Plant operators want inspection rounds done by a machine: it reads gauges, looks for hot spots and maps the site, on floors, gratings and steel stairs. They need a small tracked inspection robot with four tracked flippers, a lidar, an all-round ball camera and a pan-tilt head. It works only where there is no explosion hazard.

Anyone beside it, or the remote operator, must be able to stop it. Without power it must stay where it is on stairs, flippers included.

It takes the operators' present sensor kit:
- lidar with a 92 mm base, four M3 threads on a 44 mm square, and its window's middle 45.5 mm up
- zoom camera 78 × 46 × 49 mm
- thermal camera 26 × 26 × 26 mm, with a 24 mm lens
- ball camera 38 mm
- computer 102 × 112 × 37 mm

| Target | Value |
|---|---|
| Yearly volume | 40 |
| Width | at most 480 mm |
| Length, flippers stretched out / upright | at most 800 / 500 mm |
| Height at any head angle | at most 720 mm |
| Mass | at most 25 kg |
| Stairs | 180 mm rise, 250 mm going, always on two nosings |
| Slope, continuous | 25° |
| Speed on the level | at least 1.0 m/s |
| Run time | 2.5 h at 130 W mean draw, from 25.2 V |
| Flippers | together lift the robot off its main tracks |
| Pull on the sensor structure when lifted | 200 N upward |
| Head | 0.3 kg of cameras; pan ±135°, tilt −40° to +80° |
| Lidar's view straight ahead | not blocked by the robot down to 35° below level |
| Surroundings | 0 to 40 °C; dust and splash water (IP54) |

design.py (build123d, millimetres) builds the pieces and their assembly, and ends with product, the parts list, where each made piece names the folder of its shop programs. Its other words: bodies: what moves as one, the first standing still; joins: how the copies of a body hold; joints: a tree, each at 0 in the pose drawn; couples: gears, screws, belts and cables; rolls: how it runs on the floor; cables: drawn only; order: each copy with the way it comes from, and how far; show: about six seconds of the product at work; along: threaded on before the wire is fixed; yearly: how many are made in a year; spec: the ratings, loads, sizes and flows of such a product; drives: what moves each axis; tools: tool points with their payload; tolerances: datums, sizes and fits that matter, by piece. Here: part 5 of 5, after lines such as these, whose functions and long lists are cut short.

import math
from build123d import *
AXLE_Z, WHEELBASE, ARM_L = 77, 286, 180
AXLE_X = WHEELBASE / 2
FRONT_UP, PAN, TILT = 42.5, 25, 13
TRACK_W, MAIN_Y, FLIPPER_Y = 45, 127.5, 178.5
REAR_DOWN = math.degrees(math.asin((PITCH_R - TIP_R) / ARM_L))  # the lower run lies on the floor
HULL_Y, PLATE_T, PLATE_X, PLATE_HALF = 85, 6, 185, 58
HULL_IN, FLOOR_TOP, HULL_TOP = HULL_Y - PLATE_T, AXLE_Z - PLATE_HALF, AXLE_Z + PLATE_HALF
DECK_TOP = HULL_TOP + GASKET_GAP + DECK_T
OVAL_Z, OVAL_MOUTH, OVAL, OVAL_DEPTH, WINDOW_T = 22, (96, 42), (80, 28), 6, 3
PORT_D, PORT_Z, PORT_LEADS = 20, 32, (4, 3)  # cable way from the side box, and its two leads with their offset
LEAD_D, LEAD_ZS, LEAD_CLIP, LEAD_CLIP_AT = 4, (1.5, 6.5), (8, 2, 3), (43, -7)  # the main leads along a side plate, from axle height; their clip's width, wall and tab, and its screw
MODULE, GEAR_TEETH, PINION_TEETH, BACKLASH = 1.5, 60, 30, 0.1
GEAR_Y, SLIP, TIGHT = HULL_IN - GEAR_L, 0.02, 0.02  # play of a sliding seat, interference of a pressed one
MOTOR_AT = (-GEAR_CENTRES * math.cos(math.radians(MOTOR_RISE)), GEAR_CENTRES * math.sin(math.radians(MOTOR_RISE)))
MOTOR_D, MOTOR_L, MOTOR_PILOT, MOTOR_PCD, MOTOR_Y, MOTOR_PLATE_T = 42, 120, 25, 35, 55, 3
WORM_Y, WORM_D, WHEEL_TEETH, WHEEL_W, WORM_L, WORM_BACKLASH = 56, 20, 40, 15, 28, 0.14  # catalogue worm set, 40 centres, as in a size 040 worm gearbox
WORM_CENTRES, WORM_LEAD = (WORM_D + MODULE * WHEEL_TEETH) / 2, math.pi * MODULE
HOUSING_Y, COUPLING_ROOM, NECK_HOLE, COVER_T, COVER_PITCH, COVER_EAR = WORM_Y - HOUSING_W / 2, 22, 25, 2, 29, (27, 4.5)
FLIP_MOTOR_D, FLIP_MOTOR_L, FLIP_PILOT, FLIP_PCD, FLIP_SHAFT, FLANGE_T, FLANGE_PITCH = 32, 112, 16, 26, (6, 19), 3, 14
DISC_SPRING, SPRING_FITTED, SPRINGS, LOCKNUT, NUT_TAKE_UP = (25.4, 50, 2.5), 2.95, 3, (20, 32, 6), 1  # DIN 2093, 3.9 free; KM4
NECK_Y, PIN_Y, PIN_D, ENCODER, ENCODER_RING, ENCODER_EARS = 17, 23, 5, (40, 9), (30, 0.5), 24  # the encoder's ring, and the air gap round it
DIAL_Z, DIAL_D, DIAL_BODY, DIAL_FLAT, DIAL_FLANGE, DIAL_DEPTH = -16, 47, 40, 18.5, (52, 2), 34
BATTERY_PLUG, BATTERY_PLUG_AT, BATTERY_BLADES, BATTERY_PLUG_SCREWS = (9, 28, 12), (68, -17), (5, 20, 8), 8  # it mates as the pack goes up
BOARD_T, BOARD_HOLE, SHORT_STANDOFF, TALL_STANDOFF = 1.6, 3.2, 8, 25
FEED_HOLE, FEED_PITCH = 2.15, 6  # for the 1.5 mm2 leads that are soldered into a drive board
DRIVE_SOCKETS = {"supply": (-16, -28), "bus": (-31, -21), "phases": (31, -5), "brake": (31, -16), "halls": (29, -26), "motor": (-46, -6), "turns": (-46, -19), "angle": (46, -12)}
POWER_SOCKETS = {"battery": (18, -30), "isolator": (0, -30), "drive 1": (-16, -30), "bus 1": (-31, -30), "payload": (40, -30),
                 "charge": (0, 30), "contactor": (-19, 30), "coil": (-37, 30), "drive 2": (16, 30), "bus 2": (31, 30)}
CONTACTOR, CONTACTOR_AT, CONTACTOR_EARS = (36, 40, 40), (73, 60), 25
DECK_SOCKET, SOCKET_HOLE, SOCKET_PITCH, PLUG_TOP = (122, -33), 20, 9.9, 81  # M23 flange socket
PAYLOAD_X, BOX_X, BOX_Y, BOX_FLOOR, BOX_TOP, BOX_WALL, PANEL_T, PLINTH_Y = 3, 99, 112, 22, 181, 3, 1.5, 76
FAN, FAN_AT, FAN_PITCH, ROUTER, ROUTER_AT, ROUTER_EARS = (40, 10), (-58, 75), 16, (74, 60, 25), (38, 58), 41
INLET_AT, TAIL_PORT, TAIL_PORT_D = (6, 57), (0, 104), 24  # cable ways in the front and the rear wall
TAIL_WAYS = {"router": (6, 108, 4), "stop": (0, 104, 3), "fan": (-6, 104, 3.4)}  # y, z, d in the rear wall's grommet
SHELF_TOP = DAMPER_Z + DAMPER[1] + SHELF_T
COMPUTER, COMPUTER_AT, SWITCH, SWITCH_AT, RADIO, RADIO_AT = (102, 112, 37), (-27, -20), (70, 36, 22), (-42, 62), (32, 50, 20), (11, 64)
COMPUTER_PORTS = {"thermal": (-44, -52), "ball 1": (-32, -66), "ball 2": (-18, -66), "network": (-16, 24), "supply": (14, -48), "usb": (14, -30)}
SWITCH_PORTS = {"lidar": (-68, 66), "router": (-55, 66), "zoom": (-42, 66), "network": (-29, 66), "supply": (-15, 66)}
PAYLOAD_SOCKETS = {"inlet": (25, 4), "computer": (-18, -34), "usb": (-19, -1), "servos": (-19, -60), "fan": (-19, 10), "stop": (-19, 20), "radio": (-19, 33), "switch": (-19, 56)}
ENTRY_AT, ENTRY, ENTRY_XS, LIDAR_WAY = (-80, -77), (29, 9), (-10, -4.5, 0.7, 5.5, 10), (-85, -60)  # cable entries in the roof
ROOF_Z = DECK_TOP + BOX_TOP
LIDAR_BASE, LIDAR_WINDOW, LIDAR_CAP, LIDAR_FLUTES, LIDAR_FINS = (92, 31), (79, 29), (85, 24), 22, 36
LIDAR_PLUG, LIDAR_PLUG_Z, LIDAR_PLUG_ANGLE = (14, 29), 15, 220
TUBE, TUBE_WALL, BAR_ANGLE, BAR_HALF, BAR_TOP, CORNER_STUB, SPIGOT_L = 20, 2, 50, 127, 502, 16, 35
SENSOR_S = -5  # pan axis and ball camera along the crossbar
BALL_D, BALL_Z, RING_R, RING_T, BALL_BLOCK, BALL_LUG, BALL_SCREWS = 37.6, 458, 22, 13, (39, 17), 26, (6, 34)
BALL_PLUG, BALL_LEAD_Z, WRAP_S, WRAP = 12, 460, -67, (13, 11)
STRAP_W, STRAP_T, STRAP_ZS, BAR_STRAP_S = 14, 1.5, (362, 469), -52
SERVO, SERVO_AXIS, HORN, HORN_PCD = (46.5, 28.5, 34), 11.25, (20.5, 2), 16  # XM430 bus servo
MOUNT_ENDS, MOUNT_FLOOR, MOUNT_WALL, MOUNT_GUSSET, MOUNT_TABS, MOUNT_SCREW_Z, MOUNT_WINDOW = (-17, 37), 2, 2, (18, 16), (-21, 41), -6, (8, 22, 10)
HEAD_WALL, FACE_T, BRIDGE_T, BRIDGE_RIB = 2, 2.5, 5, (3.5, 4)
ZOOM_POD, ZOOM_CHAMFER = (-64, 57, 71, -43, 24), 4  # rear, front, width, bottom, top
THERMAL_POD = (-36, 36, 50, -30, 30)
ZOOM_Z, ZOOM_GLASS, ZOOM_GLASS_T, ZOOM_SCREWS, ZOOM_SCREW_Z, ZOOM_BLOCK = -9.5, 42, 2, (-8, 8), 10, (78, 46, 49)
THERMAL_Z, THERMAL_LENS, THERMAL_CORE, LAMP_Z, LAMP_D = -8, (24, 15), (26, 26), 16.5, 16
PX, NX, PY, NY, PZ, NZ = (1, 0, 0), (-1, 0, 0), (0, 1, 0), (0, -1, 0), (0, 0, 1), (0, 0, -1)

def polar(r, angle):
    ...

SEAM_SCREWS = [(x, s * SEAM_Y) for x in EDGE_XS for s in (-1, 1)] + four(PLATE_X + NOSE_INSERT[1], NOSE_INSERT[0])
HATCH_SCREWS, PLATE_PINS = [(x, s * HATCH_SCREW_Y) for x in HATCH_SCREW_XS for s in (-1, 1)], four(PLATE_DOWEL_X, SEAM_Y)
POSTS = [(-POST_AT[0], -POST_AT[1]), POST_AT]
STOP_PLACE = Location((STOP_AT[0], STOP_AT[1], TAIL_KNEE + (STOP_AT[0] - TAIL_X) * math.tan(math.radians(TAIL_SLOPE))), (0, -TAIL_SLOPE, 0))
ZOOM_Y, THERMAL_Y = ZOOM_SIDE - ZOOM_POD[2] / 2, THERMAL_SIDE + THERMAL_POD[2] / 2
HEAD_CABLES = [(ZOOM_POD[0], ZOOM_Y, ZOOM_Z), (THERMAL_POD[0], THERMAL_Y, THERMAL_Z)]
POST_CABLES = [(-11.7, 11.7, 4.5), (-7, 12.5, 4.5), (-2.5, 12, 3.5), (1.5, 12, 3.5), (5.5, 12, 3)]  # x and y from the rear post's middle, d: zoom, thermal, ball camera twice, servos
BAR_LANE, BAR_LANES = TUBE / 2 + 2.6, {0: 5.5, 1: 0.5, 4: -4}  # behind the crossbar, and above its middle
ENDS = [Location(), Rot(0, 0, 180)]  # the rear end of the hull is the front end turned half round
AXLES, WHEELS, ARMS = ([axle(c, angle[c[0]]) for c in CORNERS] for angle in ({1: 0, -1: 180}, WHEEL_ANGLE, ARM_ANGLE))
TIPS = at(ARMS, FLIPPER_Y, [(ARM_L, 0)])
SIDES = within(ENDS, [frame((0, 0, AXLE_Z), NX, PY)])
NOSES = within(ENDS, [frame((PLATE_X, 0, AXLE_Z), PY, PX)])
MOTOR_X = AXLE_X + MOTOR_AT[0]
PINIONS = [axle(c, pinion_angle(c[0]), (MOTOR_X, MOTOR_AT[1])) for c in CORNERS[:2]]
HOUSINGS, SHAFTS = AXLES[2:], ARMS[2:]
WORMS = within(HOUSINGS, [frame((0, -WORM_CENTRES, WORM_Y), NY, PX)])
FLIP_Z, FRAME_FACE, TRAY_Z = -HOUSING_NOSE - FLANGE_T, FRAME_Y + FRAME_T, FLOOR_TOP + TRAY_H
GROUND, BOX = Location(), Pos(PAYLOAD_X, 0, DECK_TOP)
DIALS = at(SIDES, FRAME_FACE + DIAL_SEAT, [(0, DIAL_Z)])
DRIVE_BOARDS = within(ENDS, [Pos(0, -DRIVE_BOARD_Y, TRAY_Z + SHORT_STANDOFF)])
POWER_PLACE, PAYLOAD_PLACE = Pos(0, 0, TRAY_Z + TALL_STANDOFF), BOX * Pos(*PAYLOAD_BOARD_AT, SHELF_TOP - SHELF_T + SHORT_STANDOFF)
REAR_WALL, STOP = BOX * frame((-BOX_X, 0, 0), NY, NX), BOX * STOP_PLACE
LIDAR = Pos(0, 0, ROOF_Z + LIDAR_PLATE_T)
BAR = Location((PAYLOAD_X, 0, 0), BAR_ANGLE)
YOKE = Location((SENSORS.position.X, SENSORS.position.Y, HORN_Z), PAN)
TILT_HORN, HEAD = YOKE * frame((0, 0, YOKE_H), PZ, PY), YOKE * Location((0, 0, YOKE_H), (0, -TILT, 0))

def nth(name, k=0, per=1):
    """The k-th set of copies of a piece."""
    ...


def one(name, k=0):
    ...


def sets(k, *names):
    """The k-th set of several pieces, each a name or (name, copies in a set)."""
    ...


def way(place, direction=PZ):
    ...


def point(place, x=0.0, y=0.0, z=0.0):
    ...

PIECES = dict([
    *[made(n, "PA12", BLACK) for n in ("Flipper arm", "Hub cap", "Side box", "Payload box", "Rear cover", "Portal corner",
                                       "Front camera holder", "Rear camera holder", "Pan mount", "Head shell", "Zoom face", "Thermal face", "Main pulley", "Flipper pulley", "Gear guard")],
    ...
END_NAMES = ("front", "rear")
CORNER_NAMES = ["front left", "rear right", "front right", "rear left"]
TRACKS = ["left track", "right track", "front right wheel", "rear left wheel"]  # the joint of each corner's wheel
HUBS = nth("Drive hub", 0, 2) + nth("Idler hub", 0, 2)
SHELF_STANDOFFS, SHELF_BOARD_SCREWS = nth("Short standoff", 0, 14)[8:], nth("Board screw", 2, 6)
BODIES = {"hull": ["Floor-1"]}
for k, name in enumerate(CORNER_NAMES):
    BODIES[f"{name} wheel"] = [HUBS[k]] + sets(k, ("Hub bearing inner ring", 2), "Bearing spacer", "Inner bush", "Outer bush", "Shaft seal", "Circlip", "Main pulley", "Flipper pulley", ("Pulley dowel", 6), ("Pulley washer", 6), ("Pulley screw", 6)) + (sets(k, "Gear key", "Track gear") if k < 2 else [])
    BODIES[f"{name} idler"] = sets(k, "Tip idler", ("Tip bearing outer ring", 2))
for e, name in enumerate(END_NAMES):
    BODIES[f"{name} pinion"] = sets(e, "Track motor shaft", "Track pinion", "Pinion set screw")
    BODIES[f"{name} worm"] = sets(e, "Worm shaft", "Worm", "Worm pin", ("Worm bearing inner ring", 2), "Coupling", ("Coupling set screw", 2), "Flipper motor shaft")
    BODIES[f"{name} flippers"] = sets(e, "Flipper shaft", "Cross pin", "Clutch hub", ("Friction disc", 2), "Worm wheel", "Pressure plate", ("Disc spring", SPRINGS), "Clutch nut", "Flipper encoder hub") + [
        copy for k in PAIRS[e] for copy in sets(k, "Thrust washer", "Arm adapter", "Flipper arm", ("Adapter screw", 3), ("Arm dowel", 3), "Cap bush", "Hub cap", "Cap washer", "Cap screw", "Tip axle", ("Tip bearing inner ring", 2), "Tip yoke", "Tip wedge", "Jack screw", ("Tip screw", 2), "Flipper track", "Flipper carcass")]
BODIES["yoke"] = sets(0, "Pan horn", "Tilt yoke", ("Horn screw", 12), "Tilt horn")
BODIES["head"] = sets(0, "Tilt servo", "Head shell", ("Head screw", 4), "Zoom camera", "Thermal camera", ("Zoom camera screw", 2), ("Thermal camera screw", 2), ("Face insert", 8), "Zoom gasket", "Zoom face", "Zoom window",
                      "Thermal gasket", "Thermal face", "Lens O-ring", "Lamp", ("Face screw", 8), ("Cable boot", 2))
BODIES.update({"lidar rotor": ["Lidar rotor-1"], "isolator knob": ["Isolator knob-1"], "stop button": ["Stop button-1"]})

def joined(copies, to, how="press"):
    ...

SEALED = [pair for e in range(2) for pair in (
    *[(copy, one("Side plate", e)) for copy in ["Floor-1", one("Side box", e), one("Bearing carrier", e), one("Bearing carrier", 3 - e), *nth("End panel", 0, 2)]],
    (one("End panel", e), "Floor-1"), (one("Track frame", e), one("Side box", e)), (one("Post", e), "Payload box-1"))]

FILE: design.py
JOINS = [
    *[[*pair, "glue"] for pair in SEALED],
    *[j for k in range(4) for j in joined(sets(k, ("Hub bearing outer ring", 2), "Lip seal"), one("Bearing carrier", k)) + joined(sets(k, ("Hub bearing inner ring", 2), "Inner bush", "Outer bush", "Shaft seal"), HUBS[k])
      + joined(nth("Arm dowel", k, 3), one("Arm adapter", k)) + joined(nth("Flipper carcass", k), one("Flipper track", k), "overmould")
      + joined(nth("Circlip", k), HUBS[k], "snap") + joined(nth("Tip bearing outer ring", k, 2), one("Tip idler", k)) + joined(nth("Tip bearing inner ring", k, 2), one("Tip axle", k))],
    *[j for e in range(2) for j in joined(sets(e, ("Worm bearing inner ring", 2), "Worm pin"), one("Worm shaft", e))
      + joined(nth("Cross pin", e), one("Clutch hub", e)) + joined(nth("Flipper encoder hub", e), one("Clutch hub", e), "glue") + joined(nth("End panel insert", e, 4), one("End panel", e)) + joined(nth("Window", e), one("End panel", e), "glue")
      + joined(nth("Side grommet", e), one("Side plate", e), "snap") + joined(nth("Main carcass", e), one("Main track", e), "overmould")],
    *joined(sets(0, ("Plate dowel", 4), ("Housing dowel", 4), ("Hatch nut", 6)), "Floor-1"),
    *joined(nth("Deck nut", 0, 4), "Deck-1"), *joined(sets(0, ("Tray nut", 4), ("Short standoff", 8), ("Tall standoff", 4)), "Battery tray-1"), *joined(nth("Gap pad", 0, 2), "Battery tray-1", "glue"), *joined(SHELF_STANDOFFS, "Shelf-1"),
    *joined(sets(0, ("Panel insert", 10), ("Rear wall insert", 10), ("Roof insert", 4)), "Payload box-1"), *joined(sets(0, "Box grommet", "Roof grommet", "Rear grommet", "Cable entry"), "Payload box-1", "snap"),
    *joined(nth("Lidar dowel", 0, 2), "Lidar base-1"), *joined(nth("Face insert", 0, 8), "Head shell-1"), *joined(nth("Cable boot", 0, 2), "Head shell-1", "snap"),
    ["Outlet mat-1", "Payload box-1", "glue"], ["Zoom window-1", "Zoom face-1", "glue"], ["Lamp-1", "Thermal face-1", "glue"],
    *joined(nth("Post strap", 0, 2), "Post-1", "tie"), ["Bar strap-1", "Crossbar-1", "tie"],
]


def hinge(name, on, moves, place, axis, **more):
    return {"name": name, "type": "hinge", "on": on, "moves": moves, "at": point(place), "axis": list(axis), **more}


# Up from level. Folded in, a flipper's cleats stay 12 off those at the other axle; the controller lets only one pair fold in over the hull at a time
FLIPPER_TRAVEL = (-135, 165)
JOINTS = [
    *[hinge(TRACKS[k], "hull", f"{name} wheel", WHEELS[k] * Pos(0, 0, MAIN_Y), PY) for k, name in enumerate(CORNER_NAMES)],
    *[hinge(f"{name} flippers", "hull", f"{name} flippers", SHAFTS[e], way(SHAFTS[e]), range=[round(a - up, 1) for a in FLIPPER_TRAVEL]) for e, (name, up) in enumerate(zip(END_NAMES, (FRONT_UP, -REAR_DOWN)))],
    *[hinge(f"{name} idler", f"{END_NAMES[k % 2]} flippers", f"{name} idler", TIPS[k], PY) for k, name in enumerate(CORNER_NAMES)],
    *[hinge(f"{name} pinion", "hull", f"{name} pinion", PINIONS[e] * Pos(0, 0, GEAR_Y), PY) for e, name in enumerate(END_NAMES)],
    *[hinge(f"{name} worm", "hull", f"{name} worm", WORMS[e], way(WORMS[e])) for e, name in enumerate(END_NAMES)],

    hinge("pan", "hull", "yoke", YOKE, PZ, range=[-150 - PAN, 150 - PAN]),
    hinge("tilt", "yoke", "head", HEAD, way(HEAD, NY), range=[-45 - TILT, 90 - TILT]),
    hinge("lidar", "hull", "lidar rotor", LIDAR * Pos(0, 0, 20), PZ),
    hinge("isolator", "hull", "isolator knob", DIALS[1], NY, range=[0, 90], holds_by=["Isolator-1", "Isolator knob-1"]),
    {"name": "stop", "type": "slide", "on": "hull", "moves": "stop button", "at": point(STOP), "axis": way(STOP, NZ), "range": [0, 4], "holds_by": ["Stop switch-1", "Stop button-1"]},
]
COUPLES = [
    *[{"follows": f"{name} pinion", "drive": TRACKS[e], "ratio": -GEAR_TEETH / PINION_TEETH, "between": sets(e, "Track pinion", "Track gear")} for e, name in enumerate(END_NAMES)],
    *[{"follows": TRACKS[3 - e], "drive": TRACKS[e], "between": [one("Main pulley", 3 - e), one("Main pulley", e)], "belt": one(belt, e)} for e in range(2) for belt in ("Main track", "Main carcass")],
    *[{"follows": f"{name} idler", "drive": TRACKS[k], "between": sets(k, "Tip idler", "Flipper pulley"), "belt": one(belt, k)} for k, name in enumerate(CORNER_NAMES) for belt in ("Flipper track", "Flipper carcass")],
    *[{"follows": f"{name} worm", "drive": f"{name} flippers", "ratio": -WHEEL_TEETH, "between": sets(e, "Worm", "Worm wheel")} for e, name in enumerate(END_NAMES)],
]
DRIVES = [
    *[{"joint": TRACKS[e], "by": sets(e, "Track motor", "Track motor shaft"), "rated": 5, "peak": 10, "speed": 1040, "brake": True} for e in range(2)],
    *[{"joint": f"{name} flippers", "by": sets(e, "Flipper motor", "Flipper motor shaft"), "rated": 20, "peak": 32, "speed": 27, "brake": True} for e, name in enumerate(END_NAMES)],
    {"joint": "pan", "by": ["Pan servo-1", "Pan horn-1"], "rated": 0.6, "peak": 3, "speed": 90},
    {"joint": "tilt", "by": ["Tilt servo-1", "Tilt horn-1"], "rated": 0.6, "peak": 3, "speed": 90},
    {"joint": "lidar", "by": ["Lidar base-1", "Lidar rotor-1"], "rated": 0.01, "peak": 0.03, "speed": 3600},
]

# ---------------------------------------------------------------- wiring
# Rails
#   battery 25.2 V (21 to 29.4 V), 40 A: pack, with its own fuse -> blind-mate plug -> two 4 mm2 leads, clipped to the side plate -> 30 A fuse on the power board -> isolator -> system rail
#   charge 29.4 V, 6 A: charge socket -> 7.5 A fuse -> battery side of the isolator
#   motor rail 25.2 V, 25 A peak: system rail -> contactor -> a 15 A fuse and a 1.5 mm2 pair for each drive board, 12.4 A peak; suppressor diodes there clamp it under 40 V
#   payload 25.2 V, 5.5 A peak: system rail -> 7.5 A fuse -> deck socket -> plug loop -> payload board
#   logic 25.2 V, 1 A: system rail -> 1 A fuse -> bus leads, with CAN -> drive boards, which make their own 5 V and 3.3 V
#   stop 25.2 V, 1.1 A: system rail -> 2 A fuse -> plug loop -> stop switch -> radio stop -> contactor coil, and by the bus leads all four brakes
#   12 V, twice 5 A: converters on the payload board, one for computer, USB devices, fan and radio stop (3.3 A), one for the servos (4.6 A at stall)
#   24 V, regulated, 2.5 A: module on the payload board -> 2 A fuse -> switch -> over Ethernet to lidar, zoom camera and router (1.1 A); USB 5 V: computer -> other cameras, lamp
# Each drive board serves the motors of its end
#   track motor, limited to 10 A: three half bridges, lead "phases"; brake, 0.3 A: stop rail and low-side switch, lead "brake"; Hall sensors and encoder: lead "halls"
#   flipper motor, limited to 2.4 A: H-bridge, and its brake, 0.2 A: stop rail and low-side switch, lead "motor"; its encoder: lead "turns"; absolute encoder on the clutch: lead "angle"
# Stop: an open loop takes the supply from the contactor's coil and from the brakes, whatever the controllers do and the motors feed back, and shuts off the servos' 12 V.
# Pan and tilt servo: 12 V and RS-485 from the payload board, in a chain. Fan: 12 V from the payload board.
# Driving cameras: USB through deck socket and plug loop to the hub on the payload board, which also serves the board's controller; one lead joins the hub to the computer.
BEND, SIDE_LANE, PLUG_H, PLUG_DEPTH, RED = 3.5, HULL_IN - LEAD_CLIP[1] - LEAD_D / 2, 11, 6, "red rubber"  # bend radius in diameters; way between boards and side plate

HEAD_LOOPS = [[(-123, 567, -20), (-126, 521, 1), (-122, 508, 32), (-110, 505, 60), (-82, 504, 70)], [(-66, 575, 66), (-100, 531, 52), (-111, 514, 44), (-103, 497, 41), (-82, 492.5, 45)]]  # along the crossbar, height, behind it
LINK_LOOP = [(-44, -14, 24), (-50, -9, 98), (-80, -3, 98), (-80, 1, 54), (-52, 1, 38)]  # slack of the lead between the servos, behind the head, from the pan horn


def run(d, *corners, radius=None, place=GROUND, body="hull"):
    """Points and directions along straight lines whose corners are rounded."""
    corners = [Vector(point(place, *c)) for c in corners]
    ways = [(b - a).normalized() for a, b in zip(corners, corners[1:])]
    stations = [(corners[0], ways[0])]
    for corner, u, v in zip(corners[1:], ways, ways[1:]):
        r, half = radius or BEND * d, math.radians(u.get_angle(v)) / 2
        if half > 0.01:
            start, inward, count = corner - u * r * math.tan(half), (v - u * u.dot(v)).normalized(), math.ceil(half / 0.4)
            for a in (2 * half * k / count for k in range(count + 1)):
                stations.append((start + u * r * math.sin(a) + inward * r * (1 - math.cos(a)), u * math.cos(a) + inward * math.sin(a)))
    stations.append((corners[-1], ways[-1]))
    kept = [s for s, after in zip(stations, stations[1:]) if (after[0] - s[0]).length > 0.8] + stations[-1:]
    return [[body, [round(c, 2) for c in p], [round(c, 4) for c in u]] for p, u in kept]


def cable(d, *runs, finish="black rubber"):
    return {"d": d, "finish": finish, "through": [station for part in runs for station in part]}


def lead(d, *corners, finish="black rubber", **how):
    return cable(d, run(d, *corners, **how), finish=finish)


def arch(d, a, b, rise=0):
    """In the box, from one upright socket to another."""
    top = max(a[2], b[2]) + BEND * d + 1 + rise
    return lead(d, a, (*a[:2], top), (*b[:2], top), b, place=BOX)


def socket(board, sockets, name, high, aside=0.0):
    x, y = sockets[name]
    return tuple(point(board, x + aside, y, BOARD_T + high))


def power(name, aside=0.0):
    return socket(POWER_PLACE, POWER_SOCKETS, name, 4, aside)


def plug(name, aside=0.0):
    """The contact inside a socket of the power board."""
    x, y, z = power(name, aside)
    return x, y - math.copysign(PLUG_DEPTH, y), z


def drive(name, high=PLUG_H, aside=0.0):
    return socket(DRIVE_BOARDS[0], DRIVE_SOCKETS, name, high, aside)


def payload(name, high=PLUG_H, aside=0.0):
    x, y, z = socket(BOX.inverse() * PAYLOAD_PLACE, PAYLOAD_SOCKETS, name, high)
    return x, y + aside, z

def end_wiring(end):
    """The leads of one drive board."""
    motor_z, worm_z, tail_x = AXLE_Z + MOTOR_AT[1], AXLE_Z - WORM_CENTRES, AXLE_X + FLIP_Z - FLIP_MOTOR_L
    leads = []
    for d, outlet, name, high, aside, finish in ((2.6, "drive 1", "supply", 0, -FEED_PITCH / 2, RED), (2.6, "drive 1", "supply", 0, FEED_PITCH / 2, "black rubber"), (3, "bus 1", "bus", 8, 0, "black rubber")):
        (x, y0, z0), (_, y1, z1) = plug(outlet, aside), drive(name, high)
        leads.append(lead(d, (x, y0, z0), (x, y1, z0), (x, y1, z1), finish=finish, place=end))
    for d, name, r in ((4.5, "phases", MOTOR_D / 2 - 1.5), (2.5, "brake", MOTOR_D / 2 - 1.5), (3.5, "halls", MOTOR_D / 2 - 3)):
        (x, y, z), (a, b), top = drive(name), polar(r, 145), motor_z + 17
        leads.append(lead(d, (MOTOR_X + a, y, motor_z + b), (MOTOR_X + a - 9, y, top), (x, y, top), (x, y, z), place=end))
    for d, name, side in ((3.5, "motor", 9), (2.5, "turns", 1)):
        (x, y, z), outlet = drive(name, 3), (tail_x + 8, side - WORM_Y)
        leads.append(lead(d, (*outlet, worm_z + math.sqrt((FLIP_MOTOR_D / 2 - 2) ** 2 - side**2)), (*outlet, 68), (x - 14, y, 68), (x - 14, y, z), (x, y, z), place=end))
    (x, y, z), (a, b), lane = drive("angle", 3), polar(ENCODER[0] / 2, 205), ENCODER[1] / 2 - HOUSING_Y
    return leads + [lead(2.5, (AXLE_X + a, lane, AXLE_Z + b), (100, lane, 66), (80, y, 72), (x + 14, y, 72), (x + 14, y, z), (x, y, z), place=end)]


def side_wiring(name, out, finishes):
    """Two leads from the power board through a side plate to the switch or socket in the side box."""
    leads, port_z, depth = [], AXLE_Z + PORT_Z, FRAME_FACE - DIAL_DEPTH + 14
    for aside, finish in zip((-PORT_LEADS[1], PORT_LEADS[1]), finishes):
        x, y, z = power(name, aside)
        leads.append(lead(PORT_LEADS[0], plug(name, aside), (x, y + out * 14, z), (x, out * 66, port_z), (x, out * depth, port_z), (x, out * depth, AXLE_Z + DIAL_Z + DIAL_BODY / 2), finish=finish))
    return leads


def down_the_side(d, name, aside, *end, finish="black rubber"):
    x, y, z = power(name, aside)
    lane = math.copysign(SIDE_LANE, y)
    return lead(d, plug(name, aside), (x, lane, z), (x, lane, end[0][2]), *end, finish=finish)


def on_bar(s, z, across=0.0):
    return tuple(point(BAR, s, across, z))


def down_the_post(k, *inside):
    """The k-th cable from the lower strap through the roof into the box."""
    x, y, _ = POST_CABLES[k]
    post, entry = (PAYLOAD_X + POSTS[0][0] + x, POSTS[0][1] + y), (PAYLOAD_X + ENTRY_AT[0] + ENTRY_XS[k], ENTRY_AT[1])
    return post, [(*post, STRAP_ZS[0] - 13), (*entry, ROOF_Z + 7), (*entry, inside[0][2] + DECK_TOP), *[point(BOX, *p) for p in inside]]


def plugged(ports, name, unit_size, over):
    """Down into a socket on top of a unit, from the height over."""
    return [(*ports[name], over), (*ports[name], SHELF_TOP + unit_size[2] - 2)]


def computer(name):
    return plugged(COMPUTER_PORTS, name, COMPUTER, 0)[1]


def switch(name):
    return plugged(SWITCH_PORTS, name, SWITCH, 0)[1]


def hanging(*points):
    """A free curve through the points between the first and the last."""
    return [["hull", list(p), [round(c, 4) for c in (Vector(b) - Vector(a)).normalized()]] for a, p, b in zip(points, points[1:], points[2:])]


def head_cable(k, start, *inside):
    """It is first held by the strap beside the pan axis; the loop behind the crossbar pays out as the head turns."""
    (x, y, z), d, high = HEAD_CABLES[k], POST_CABLES[k][2], BAR_TOP - TUBE / 2 + BAR_LANES[k]
    (post, rest), turn = down_the_post(k, *inside), BAR_STRAP_S + STRAP_W / 2 + BEND * d
    loose = [point(HEAD, x - 18, y, z), *[on_bar(*p) for p in HEAD_LOOPS[k]]]
    held = [on_bar(turn, *HEAD_LOOPS[k][-1][1:]), on_bar(turn, high, BAR_LANE), on_bar(-64, high, BAR_LANE), on_bar(-90, high, BAR_LANE + 4.5), (*post, high)]
    return cable(d, run(d, (start, y, z), (x - 18, y, z), place=HEAD, body="head"), hanging(*loose), run(d, loose[-1], *held, *rest))


def ball_cable(k, side, sag, high, *inside):
    d = POST_CABLES[k][2]
    post, rest = down_the_post(k, *inside)
    plug, s, across = SENSOR_S - BALL_BLOCK[0] - BALL_PLUG, -110 + 1.8 * side, 24 + 0.4 * side
    return lead(d, on_bar(plug, BALL_LEAD_Z, side), on_bar(WRAP_S - sag, BALL_LEAD_Z, side), on_bar(s, high, across), on_bar(s, 440, across), (*post, 392), *rest)


def servo_bus():
    d, window, z = 3, SENSOR_S + sum(MOUNT_WINDOW[:2]) / 2, BAR_TOP + MOUNT_FLOOR + MOUNT_WINDOW[2] / 2
    post, rest = down_the_post(4, (*payload("servos")[:2], 150), payload("servos"))
    high = BAR_TOP - TUBE / 2 + BAR_LANES[4]
    feed = lead(d, on_bar(window, z, SERVO[1] / 2), on_bar(window, z, 28), on_bar(-14, high, 24), on_bar(-38, high, BAR_LANE), on_bar(-70, high, BAR_LANE), on_bar(-116, high, 16), on_bar(-116, 450, 16), (*post, 425), *rest)
    link = cable(d, run(d, on_bar(window, z, -SERVO[1] / 2), on_bar(window, z, -27), on_bar(4, 484, -21), on_bar(-24, 485, -19), on_bar(-42, 501, -17)),
                 run(d, *LINK_LOOP, place=YOKE, body="yoke"), run(d, (-34, 0, -SERVO[1] / 2 - 4), (-31, 0, -SERVO[1] / 2), place=HEAD, body="head"))
    return [feed, link]


def to_rear_cover(d, start, y, *end, **how):
    return lead(d, start, (*start[:2], 125), (-60, y, TAIL_PORT[1]), *end, place=BOX, **how)


SOCKET_Z, EYE_Z, STUD_Z = DECK_TOP - 6, AXLE_Z + OVAL_Z, FLOOR_TOP + CONTACTOR[2]
LIDAR_ENTRY, STOP_TERMINAL = (PAYLOAD_X + LIDAR_WAY[0], LIDAR_WAY[1]), point(STOP_PLACE, 0, -11, -26)
ROUTER_WAY, FAN_WAY = TAIL_WAYS["router"][:2], TAIL_WAYS["fan"][0]
CABLES = [
    *[down_the_side(LEAD_D, "battery", aside, (BATTERY_PLUG_AT[0], -SIDE_LANE, AXLE_Z + z), (BATTERY_PLUG_AT[0], BATTERY_PLUG_AT[1] - BATTERY_PLUG[1] / 2, AXLE_Z + z), finish=finish)
      for aside, z, finish in zip((-3.6, 3.6), LEAD_ZS, (RED, "black rubber"))],
    *side_wiring("isolator", -1, (RED, RED)), *side_wiring("charge", 1, (RED, "black rubber")),
    *[down_the_side(LEAD_D, "contactor", aside, (CONTACTOR_AT[0] + x, SIDE_LANE, AXLE_Z + z), (CONTACTOR_AT[0] + x, SIDE_LANE, STUD_Z), finish=RED) for aside, z, x in zip((-3.6, 3.6), LEAD_ZS, (-11, -4))],
    down_the_side(2.5, "coil", 0, (CONTACTOR_AT[0] - CONTACTOR[1] / 2, SIDE_LANE, 52)),
    *end_wiring(ENDS[0]), *end_wiring(ENDS[1]),
    lead(6, power("payload"), (power("payload")[0], 2 - SIDE_LANE, power("payload")[2]), (DECK_SOCKET[0], 2 - SIDE_LANE, SOCKET_Z - 1), (DECK_SOCKET[0], DECK_SOCKET[1] - SOCKET_HOLE / 2, SOCKET_Z - 1)),
    lead(3, (PLATE_X, 0, EYE_Z), (160, 0, EYE_Z), (DECK_SOCKET[0], DECK_SOCKET[1] + 6, 108), (DECK_SOCKET[0], DECK_SOCKET[1] + 6, SOCKET_Z - 2)),
    lead(3, (-PLATE_X, 0, EYE_Z), (-160, 0, EYE_Z), (-110, -6, HULL_TOP - 2), (DECK_SOCKET[0], -6, HULL_TOP - 2), (DECK_SOCKET[0], DECK_SOCKET[1] + SOCKET_HOLE / 2, HULL_TOP - 2)),
    # deck to box
    lead(6, (*DECK_SOCKET, DECK_TOP + PLUG_TOP), (*DECK_SOCKET, 244), (128, 10, 244), (131, INLET_AT[0], DECK_TOP + INLET_AT[1]), point(BOX, *payload("inlet", 5.4))),
    # in the box
    arch(3, payload("computer"), computer("supply")), arch(3, payload("usb"), computer("usb")), arch(3, payload("switch"), switch("supply"), 12),
    arch(3, payload("radio"), (*RADIO_AT, SHELF_TOP + RADIO[2] - 2)), arch(4, computer("network"), switch("network")),
    lead(4, switch("router"), (*SWITCH_PORTS["router"], ROUTER_WAY[1]), (-70, *ROUTER_WAY), (-BOX_X - 16, *ROUTER_WAY), (-BOX_X - 16, ROUTER_AT[0], ROUTER_WAY[1]), (-BOX_X - 16, ROUTER_AT[0], ROUTER_AT[1] + ROUTER[1] / 2), place=BOX),
    to_rear_cover(3, payload("stop"), 0, (-BOX_X - 14, 0, TAIL_PORT[1]), (-BOX_X - 20, -50, 98), (STOP_TERMINAL[0], -50, STOP_TERMINAL[2]), STOP_TERMINAL),
    *[to_rear_cover(1.4, payload("fan", aside=aside), FAN_WAY + aside, (x, FAN_WAY + aside, TAIL_PORT[1]), (x, FAN_AT[0], TAIL_PORT[1] + 2), (x, FAN_AT[0], FAN_AT[1] + FAN[0] / 2), finish=finish)
      for aside, x, finish in ((-1, -BOX_X - 6.5, RED), (1, -BOX_X - 8.5, "black rubber"))],
    # lidar, ball camera and head
    lead(6, *[point(LIDAR * Rot(0, 0, LIDAR_PLUG_ANGLE), LIDAR_BASE[0] / 2 + LIDAR_PLUG[1] + out, 0, LIDAR_PLUG_Z) for out in (0, 10)], (*LIDAR_ENTRY, ROOF_Z + 11), (*LIDAR_ENTRY, DECK_TOP + 145),
         *[point(BOX, *p) for p in plugged(SWITCH_PORTS, "lidar", SWITCH, 135)]),
    head_cable(0, ZOOM_POD[1] - FACE_T - 1 - ZOOM_BLOCK[0], (-84, -30, 122), *plugged(SWITCH_PORTS, "zoom", SWITCH, 118)),
    head_cable(1, THERMAL_POD[1] - FACE_T - 1 - THERMAL_CORE[1], *plugged(COMPUTER_PORTS, "thermal", COMPUTER, 102)),
    ball_cable(2, -2, 20, 486, *plugged(COMPUTER_PORTS, "ball 1", COMPUTER, 116)), ball_cable(3, 2, 10, 495, *plugged(COMPUTER_PORTS, "ball 2", COMPUTER, 132)),
    *servo_bus(),
    lead(2, (THERMAL_POD[1] - FACE_T - 1 - THERMAL_CORE[1], THERMAL_Y, THERMAL_Z + 8), (-4, THERMAL_Y, THERMAL_Z + 8), (-4, THERMAL_Y, LAMP_Z), (THERMAL_POD[1] - FACE_T - 20, THERMAL_Y, LAMP_Z), place=HEAD, body="head"),
]


def put(copies, side=None, travel=40, **more):
    return {"put": [copies] if isinstance(copies, str) else copies, **({"from": list(side), "travel": travel} if side else {}), **more}


def group(name, steps, side=None, travel=40, **more):
    return [{"group": name, "steps": steps}, put("@" + name, side, travel, **more)]


def bearing(kind, k):
    return sets(k, f"{kind} bearing outer ring", f"{kind} bearing inner ring")


def back(direction):
    return [-v for v in direction]


def worm_drive(e):
    """The clutch is pinned to its shaft on the bench. The throated wheel goes in first, and the worm is screwed in past it."""
    along, out = way(WORMS[e]), way(HOUSINGS[e])
    clutch = [put(one("Flipper shaft", e)), put(one("Clutch hub", e), out, 200), put(one("Cross pin", e), way(SHAFTS[e], PX)),
              *[put(copy, out, 170) for copy in [one("Friction disc", 2 * e), one("Worm wheel", e), one("Friction disc", 2 * e + 1)] + sets(e, "Pressure plate", ("Disc spring", SPRINGS), "Clutch nut")]]
    worm = [put(one("Worm shaft", e)), put(one("Worm", e), back(along), 70), put(one("Worm pin", e), way(WORMS[e], PX)), put(bearing("Worm", 2 * e + 1), along)]
    return [
        put(one("Worm housing", e)), put(bearing("Worm", 2 * e), along, 80),  # a tube from the motor's side backs its inner ring
        *group(f"clutch {e + 1}", clutch, out, 290), *group(f"worm {e + 1}", worm, along, 90, lead=round(WORM_LEAD, 4), at=point(WORMS[e])),
        put(one("Worm shim", e), along), put(one("Worm cap", e), along), put(nth("Worm cap screw", e, 2), along), put(one("Coupling", e), back(along)), put(one("Coupling set screw", 2 * e), back(out)),
        *group(f"flipper motor {e + 1}", [put(sets(e, "Flipper motor", "Flipper motor shaft")), put(one("Motor flange", e), along), put(nth("Flipper motor screw", e, 4), along)], back(along)),
        put(nth("Motor flange screw", e, 4), back(along), 130), put(one("Coupling set screw", 2 * e + 1), back(out)),
        put(one("Worm cover", e), out, 140), put(nth("Worm cover screw", e, 4), out), put(one("Clutch lid", e), PZ), put(nth("Clutch lid screw", e, 2), PZ),
        put(sets(e, "Flipper encoder", "Flipper encoder hub"), back(out), 250), put(nth("Encoder screw", e, 2), back(out)),
    ]


def wheel_hub(k):
    """Each bearing is pressed on by the ring that is tight there: the outer one with the spacer, the inner one by both rings at once."""
    out = way(AXLES[k])
    carrier = [put(one("Bearing carrier", k)), put(bearing("Hub", 2 * k + 1), out), put(one("Lip seal", k), out), put(one("Bearing spacer", k), back(out))]
    return [put(HUBS[k]), put(one("Inner bush", k), back(out)), put(one("Outer bush", k), out),
            *group(f"carrier {k + 1}", carrier, back(out), 70), put(bearing("Hub", 2 * k), back(out))]


def hull_side(e):
    out = way(SIDES[e])
    steps = [put(one("Side plate", e)), put(one("Side grommet", e), back(out)), put(one("Lead clip", e), back(out)), put(one("Lead clip screw", e), back(out))]
    for k in (e, 3 - e):
        steps += [*group(f"hub {k + 1}", wheel_hub(k), out), put(nth("Carrier screw", k, 6), out, 90)]
        steps += [put(one("Gear key", k), way(WHEELS[k], PX)), put(one("Track gear", k), back(out))] if k < 2 else []
        steps += [put(one("Circlip", k), back(out))]
    motor = [put(sets(e, "Track motor", "Track motor shaft")), put(one("Motor plate", e), out), put(nth("Track motor screw", e, 4), out), put(one("Track pinion", e), out), put(one("Pinion set screw", e), way(PINIONS[e], PY))]
    return steps + [put(nth("Motor spacer", e, 3), back(out)), put(one("Gear guard", e), back(out)), *group(f"track motor {e + 1}", motor, back(out)), put(nth("Spacer screw", e, 3), back(out), 130)]


def end_panel(e):
    out = way(NOSES[e])
    inserts = nth("End panel insert", e, 4)
    steps = [put(one("End panel", e)), put(inserts[::2], NZ), put(inserts[1::2], PZ), put(one("Window", e), out), put(one("Driving camera", e), back(out)), put(nth("Driving camera screw", e, 2), back(out))]
    return [*group(f"end panel {e + 1}", steps, out), put(nth("End panel screw", e, 4), out)]


def laid_on(kind, k):
    """A track comes from its mould with the carcass inside, and is laid round loose pulleys."""
    return group(f"{kind.lower()} belt {k + 1}", [put(one(f"{kind} carcass", k)), put(one(f"{kind} track", k), in_place="poured")], in_place="wound")


def flipper(k):
    """On the bench, with the idler slid in, the track is hooked over the tip and laid round the loose pulley."""
    out, ahead = way(ARMS[k]), way(ARMS[k], PX)
    idler = [put(one("Tip idler", k)), put(bearing("Tip", 2 * k), back(out)), put(one("Tip axle", k), out), put(bearing("Tip", 2 * k + 1), out), put(one("Tip yoke", k), back(ahead))]
    jack = [put(one("Tip wedge", k)), put(one("Jack screw", k), back(out))]
    return [put(one("Flipper arm", k)), put(one("Arm adapter", k), back(out)), put(nth("Adapter screw", k, 3), out),
            put(nth("Arm dowel", k, 3), out),  # into holes drilled and reamed through the screwed pair
            *group(f"jack {k + 1}", jack, ahead, 70), *group(f"idler {k + 1}", idler, ahead, 60),
            put(one("Tip screw", 2 * k), back(out)), put(one("Tip screw", 2 * k + 1), out), put(one("Flipper pulley", k), back(out), 60), *laid_on("Flipper", k)]


def running_gear(e):
    out, corners = way(SIDES[e]), (e, 3 - e)
    frame_steps = [put(one("Track frame", e)), put(sets(e, "Track slide", "Upper slide"), back(out)), put(sets(e, ("Upper slide screw", 4), ("Lower slide screw", 4)), out)]
    steps = [put([one("Shaft seal", k) for k in corners], out), put(one("Side box", e), out), *group(f"track frame {e + 1}", frame_steps, out, 60), put(nth("Track frame screw", e, 4), out, 70), put(one("Dial gasket", e), out),
             put(["Charge socket-1"] if e == 0 else ["Isolator-1", "Isolator knob-1"], out, 50), put(one("Side cover", e), out), put(nth("Side cover screw", e, 4), out)]
    # the track is laid round both pulleys and pushed on with them; the cones in their bores stretch it
    steps += group(f"main track {e + 1}", [put([one("Main pulley", k) for k in corners]), *laid_on("Main", e)], out, 120)
    for k in corners:  # arm, pulley and track go on and come off as one; the pulley's screws pass through the key ways
        steps += [put(nth("Pulley dowel", k, 6), out), put(one("Thrust washer", k), out), *group(f"flipper {k + 1}", flipper(k), out, 70), put(nth("Pulley washer", k, 6), out, 50), put(nth("Pulley screw", k, 6), out, 80),
                  *[put(copy, out) for copy in sets(k, "Cap bush", "Hub cap", "Cap washer", "Cap screw")]]
    return steps


ACROSS, ALONG, AHEAD, HEAD_UP, HEAD_LEFT = way(BAR, PY), way(BAR, PX), way(HEAD, PX), way(HEAD), way(HEAD, PY)
SHELF_STEPS = [
    put("Shelf-1"), put(SHELF_STANDOFFS, NZ), put(["Computer-1", "Ethernet switch-1", "Radio stop-1", "Payload board-1"], PZ), put(nth("Shelf screw", 0, 8), NZ), put(SHELF_BOARD_SCREWS, PZ),
    put(nth("Damper", 0, 4), NZ), put(nth("Upper damper screw", 0, 4), PZ)]
BOX_STEPS = [
    put("Payload box-1"), put(nth("Panel insert", 0, 5), NY), put(nth("Panel insert", 1, 5), PY), put(nth("Rear wall insert", 0, 10), NX), put(nth("Roof insert", 0, 4) + ["Cable entry-1", "Roof grommet-1"], PZ),
    put("Box grommet-1", PX), put("Rear grommet-1", NX), put("Outlet mat-1", path=[[0, 0, 30], [0, -230, 0]]),
    put(nth("Post", 0, 2), PZ, 100), put(nth("Post screw", 0, 2), PY), put(nth("Post screw", 1, 2), NY),
    {"group": "shelf", "steps": SHELF_STEPS}, put("@shelf", path=[[0, 0, 11], [0, -230, 0]]), put(nth("Lower damper screw", 0, 4), NZ),
    *[put(copies, out) for e, out in enumerate((NY, PY)) for copies in (one("Panel gasket", e), one("Side panel", e), nth("Panel screw", e, 5))]]
HEAD_STEPS = [
    put("Head shell-1"), put(nth("Face insert", 0, 8), AHEAD), put(nth("Cable boot", 0, 2), back(AHEAD)), put(["Zoom camera-1", "Thermal camera-1"], AHEAD, 100),
    put(nth("Zoom camera screw", 0, 2), back(HEAD_LEFT)), put(nth("Thermal camera screw", 0, 2), back(HEAD_UP)),
    put(["Zoom gasket-1", "Thermal gasket-1"], AHEAD), put("Zoom face-1", AHEAD), *group("thermal face", [put("Thermal face-1"), put("Lens O-ring-1", AHEAD)], AHEAD),
    put(nth("Face screw", 0, 8) + ["Zoom window-1", "Lamp-1"], AHEAD)]
FLOOR_SCREWS = nth("Floor screw", 0, len(SEAM_SCREWS))
ORDER = [
    put("Floor-1"), put(nth("Hatch nut", 0, len(HATCH_SCREWS)), PZ), put(nth("Housing dowel", 0, 4), PZ),
    *[step for e in range(2) for step in group(f"worm drive {e + 1}", worm_drive(e), PZ)], put(nth("Housing screw", 0, 8), NZ),
    put("Contactor-1", PZ), put(nth("Contactor screw", 0, 2), NZ),
    *group("tray", [put("Battery tray-1"), put(nth("Tray nut", 0, 4), PZ), put(sets(0, ("Short standoff", 8), ("Tall standoff", 4)), NZ), put("Battery plug-1", NZ), put(nth("Battery plug screw", 0, 2), PZ),
                    put(nth("Gap pad", 0, 2), PZ), put(nth("Drive board", 0, 2), PZ), put(nth("Board screw", 0, 8), PZ), put("Power board-1", PZ), put(nth("Board screw", 2, 4), PZ)], PZ, 100), put(nth("Tray screw", 0, 4), NZ),
    *[step for e in range(2) for step in group(f"side {e + 1}", hull_side(e), way(SIDES[e]), 170)], put(nth("Plate dowel", 0, 4), NZ), put(FLOOR_SCREWS[:-4], NZ),
    *end_panel(0), *end_panel(1), put(FLOOR_SCREWS[-4:], NZ),
    *running_gear(0), *running_gear(1), put("Deck gasket-1", PZ), put(nth("Deck spacer", 0, len(SEAM_SCREWS)), PZ),
    *group("deck", [put("Deck-1"), put(nth("Deck nut", 0, 4), NZ), put("Deck socket-1", PZ), put(nth("Socket screw", 0, 4), PZ), put(nth("Socket nut", 0, 4), NZ)], PZ), put(nth("Deck screw", 0, len(SEAM_SCREWS)), PZ),
    *group("box", BOX_STEPS, PZ), put(nth("Box foot screw", 0, 4), PZ), put("Payload plug-1", PZ),
    put(["Fan-1", "Router-1"], NX), put("Fan filter-1", NX), put(nth("Fan screw", 0, 4) + nth("Router screw", 0, 2), NX),
    *group("rear cover", [put("Rear cover-1"), put(["Stop switch-1", "Stop button-1"], way(STOP)), put("Stop switch nut-1", way(STOP, NZ))], NX, 60), put(nth("Rear cover screw", 0, 4), NX, 90),
    *group("lidar", [put(sets(0, "Lidar base", "Lidar rotor", "Lidar window", "Lidar cap", "Lidar plug")), put(nth("Lidar dowel", 0, 2), NZ), put("Lidar plate-1", NZ), put(nth("Lidar screw", 0, 4), NZ)], PZ), put(nth("Lidar plate screw", 0, 4), PZ),
    *group("portal", [put("Crossbar-1"), put("Portal corner-1", back(ALONG)), put("Portal corner-2", ALONG), put(nth("Corner screw", 1, 2), ACROSS),
                      put("Front camera holder-1", back(ACROSS)), put("Ball camera-1", ACROSS), put("Rear camera holder-1", ACROSS), put(nth("Holder screw", 0, 2) + ["Holder lug screw-1"], back(ACROSS)), put(nth("Holder nut", 0, 3), ACROSS),
                      put("Pan mount-1", PZ), put(nth("Pan mount screw", 0, 2), back(ACROSS)), put(nth("Pan mount nut", 0, 2), ACROSS),
                      put(["Pan servo-1", "Pan horn-1"], PZ), put(nth("Pan servo screw", 0, 2), back(ACROSS)), put(nth("Pan servo screw", 1, 2), ACROSS)], PZ, 50), put(nth("Corner screw", 0, 2), NX),
    put("Tilt yoke-1", PZ), put(nth("Horn screw", 0, 4), PZ, 60), put(["Tilt servo-1", "Tilt horn-1"], PZ), put(nth("Horn screw", 1, 4), HEAD_LEFT), put(nth("Horn screw", 2, 4), back(HEAD_LEFT)),
    *group("head", HEAD_STEPS, HEAD_UP, 80), put(nth("Head screw", 0, 4), HEAD_UP), put(nth("Post strap", 0, 2) + ["Bar strap-1", "Cable wrap-1"], in_place="wound"),
    *group("battery", [put("Battery hatch-1"), put(["Hatch gasket-1", "Battery-1"], PZ), put(nth("Battery screw", 0, 4), NZ)], NZ, 90), put(nth("Hatch screw", 0, len(HATCH_SCREWS)), NZ),
]

product = {
    "name": "Tracked inspection robot with four flippers",
    "yearly": 40,
    "pieces": PIECES, "bodies": BODIES, "joins": JOINS, "joints": JOINTS, "couples": COUPLES, "drives": DRIVES, "cables": CABLES, "order": ORDER,
    "tools": [{"on": "Head shell-1", "at": point(HEAD, ZOOM_POD[1], ZOOM_Y, ZOOM_Z), "payload_kg": 0.3}],
    # All three dowels of an arm carry torque, so none can have a slot: arm and adapter are reamed together, and stay a pair
    "tolerances": {"together": [["Arm adapter", "Flipper arm"]]},
    "rolls": {"along": [1, 0, 0], "wheels": [[TRACKS[k], one("Main pulley", k)] for k in range(2)]},
    "show": [
        {"move": {"roll": 300, "lidar": 720}, "seconds": 1.5, "steady": True},
        {"move": {"rear flippers": 75, "front flippers": 80, "pan": -110, "tilt": -25, "lidar": 1440}, "seconds": 1.5},
        {"move": {"pan": 30, "tilt": 30, "lidar": 2160}, "seconds": 1.5},
        {"move": {"roll": 0, "front flippers": 0, "rear flippers": 0, "pan": 0, "tilt": 0, "lidar": 2880}, "seconds": 1.5},
    ],
    "spec": {"grams": 18000, "volts": 25.2, "watts": 130, "run_hours": 2.5,
             "loads": [*[{"joint": f"{name} flippers", "newton_metres": 39} for name in END_NAMES], *[{"joint": name, "newton_metres": 10} for name in TRACKS[:2]],  # clutch slip; motor peak
                       {"on": "Flipper arm-1", "newtons": 220, "way": way(ARMS[0], PY), "at": point(TIPS[0])}, {"on": "Crossbar-1", "newtons": 200, "way": list(PZ)}]},  # slip on one arm; carried by the portal
}
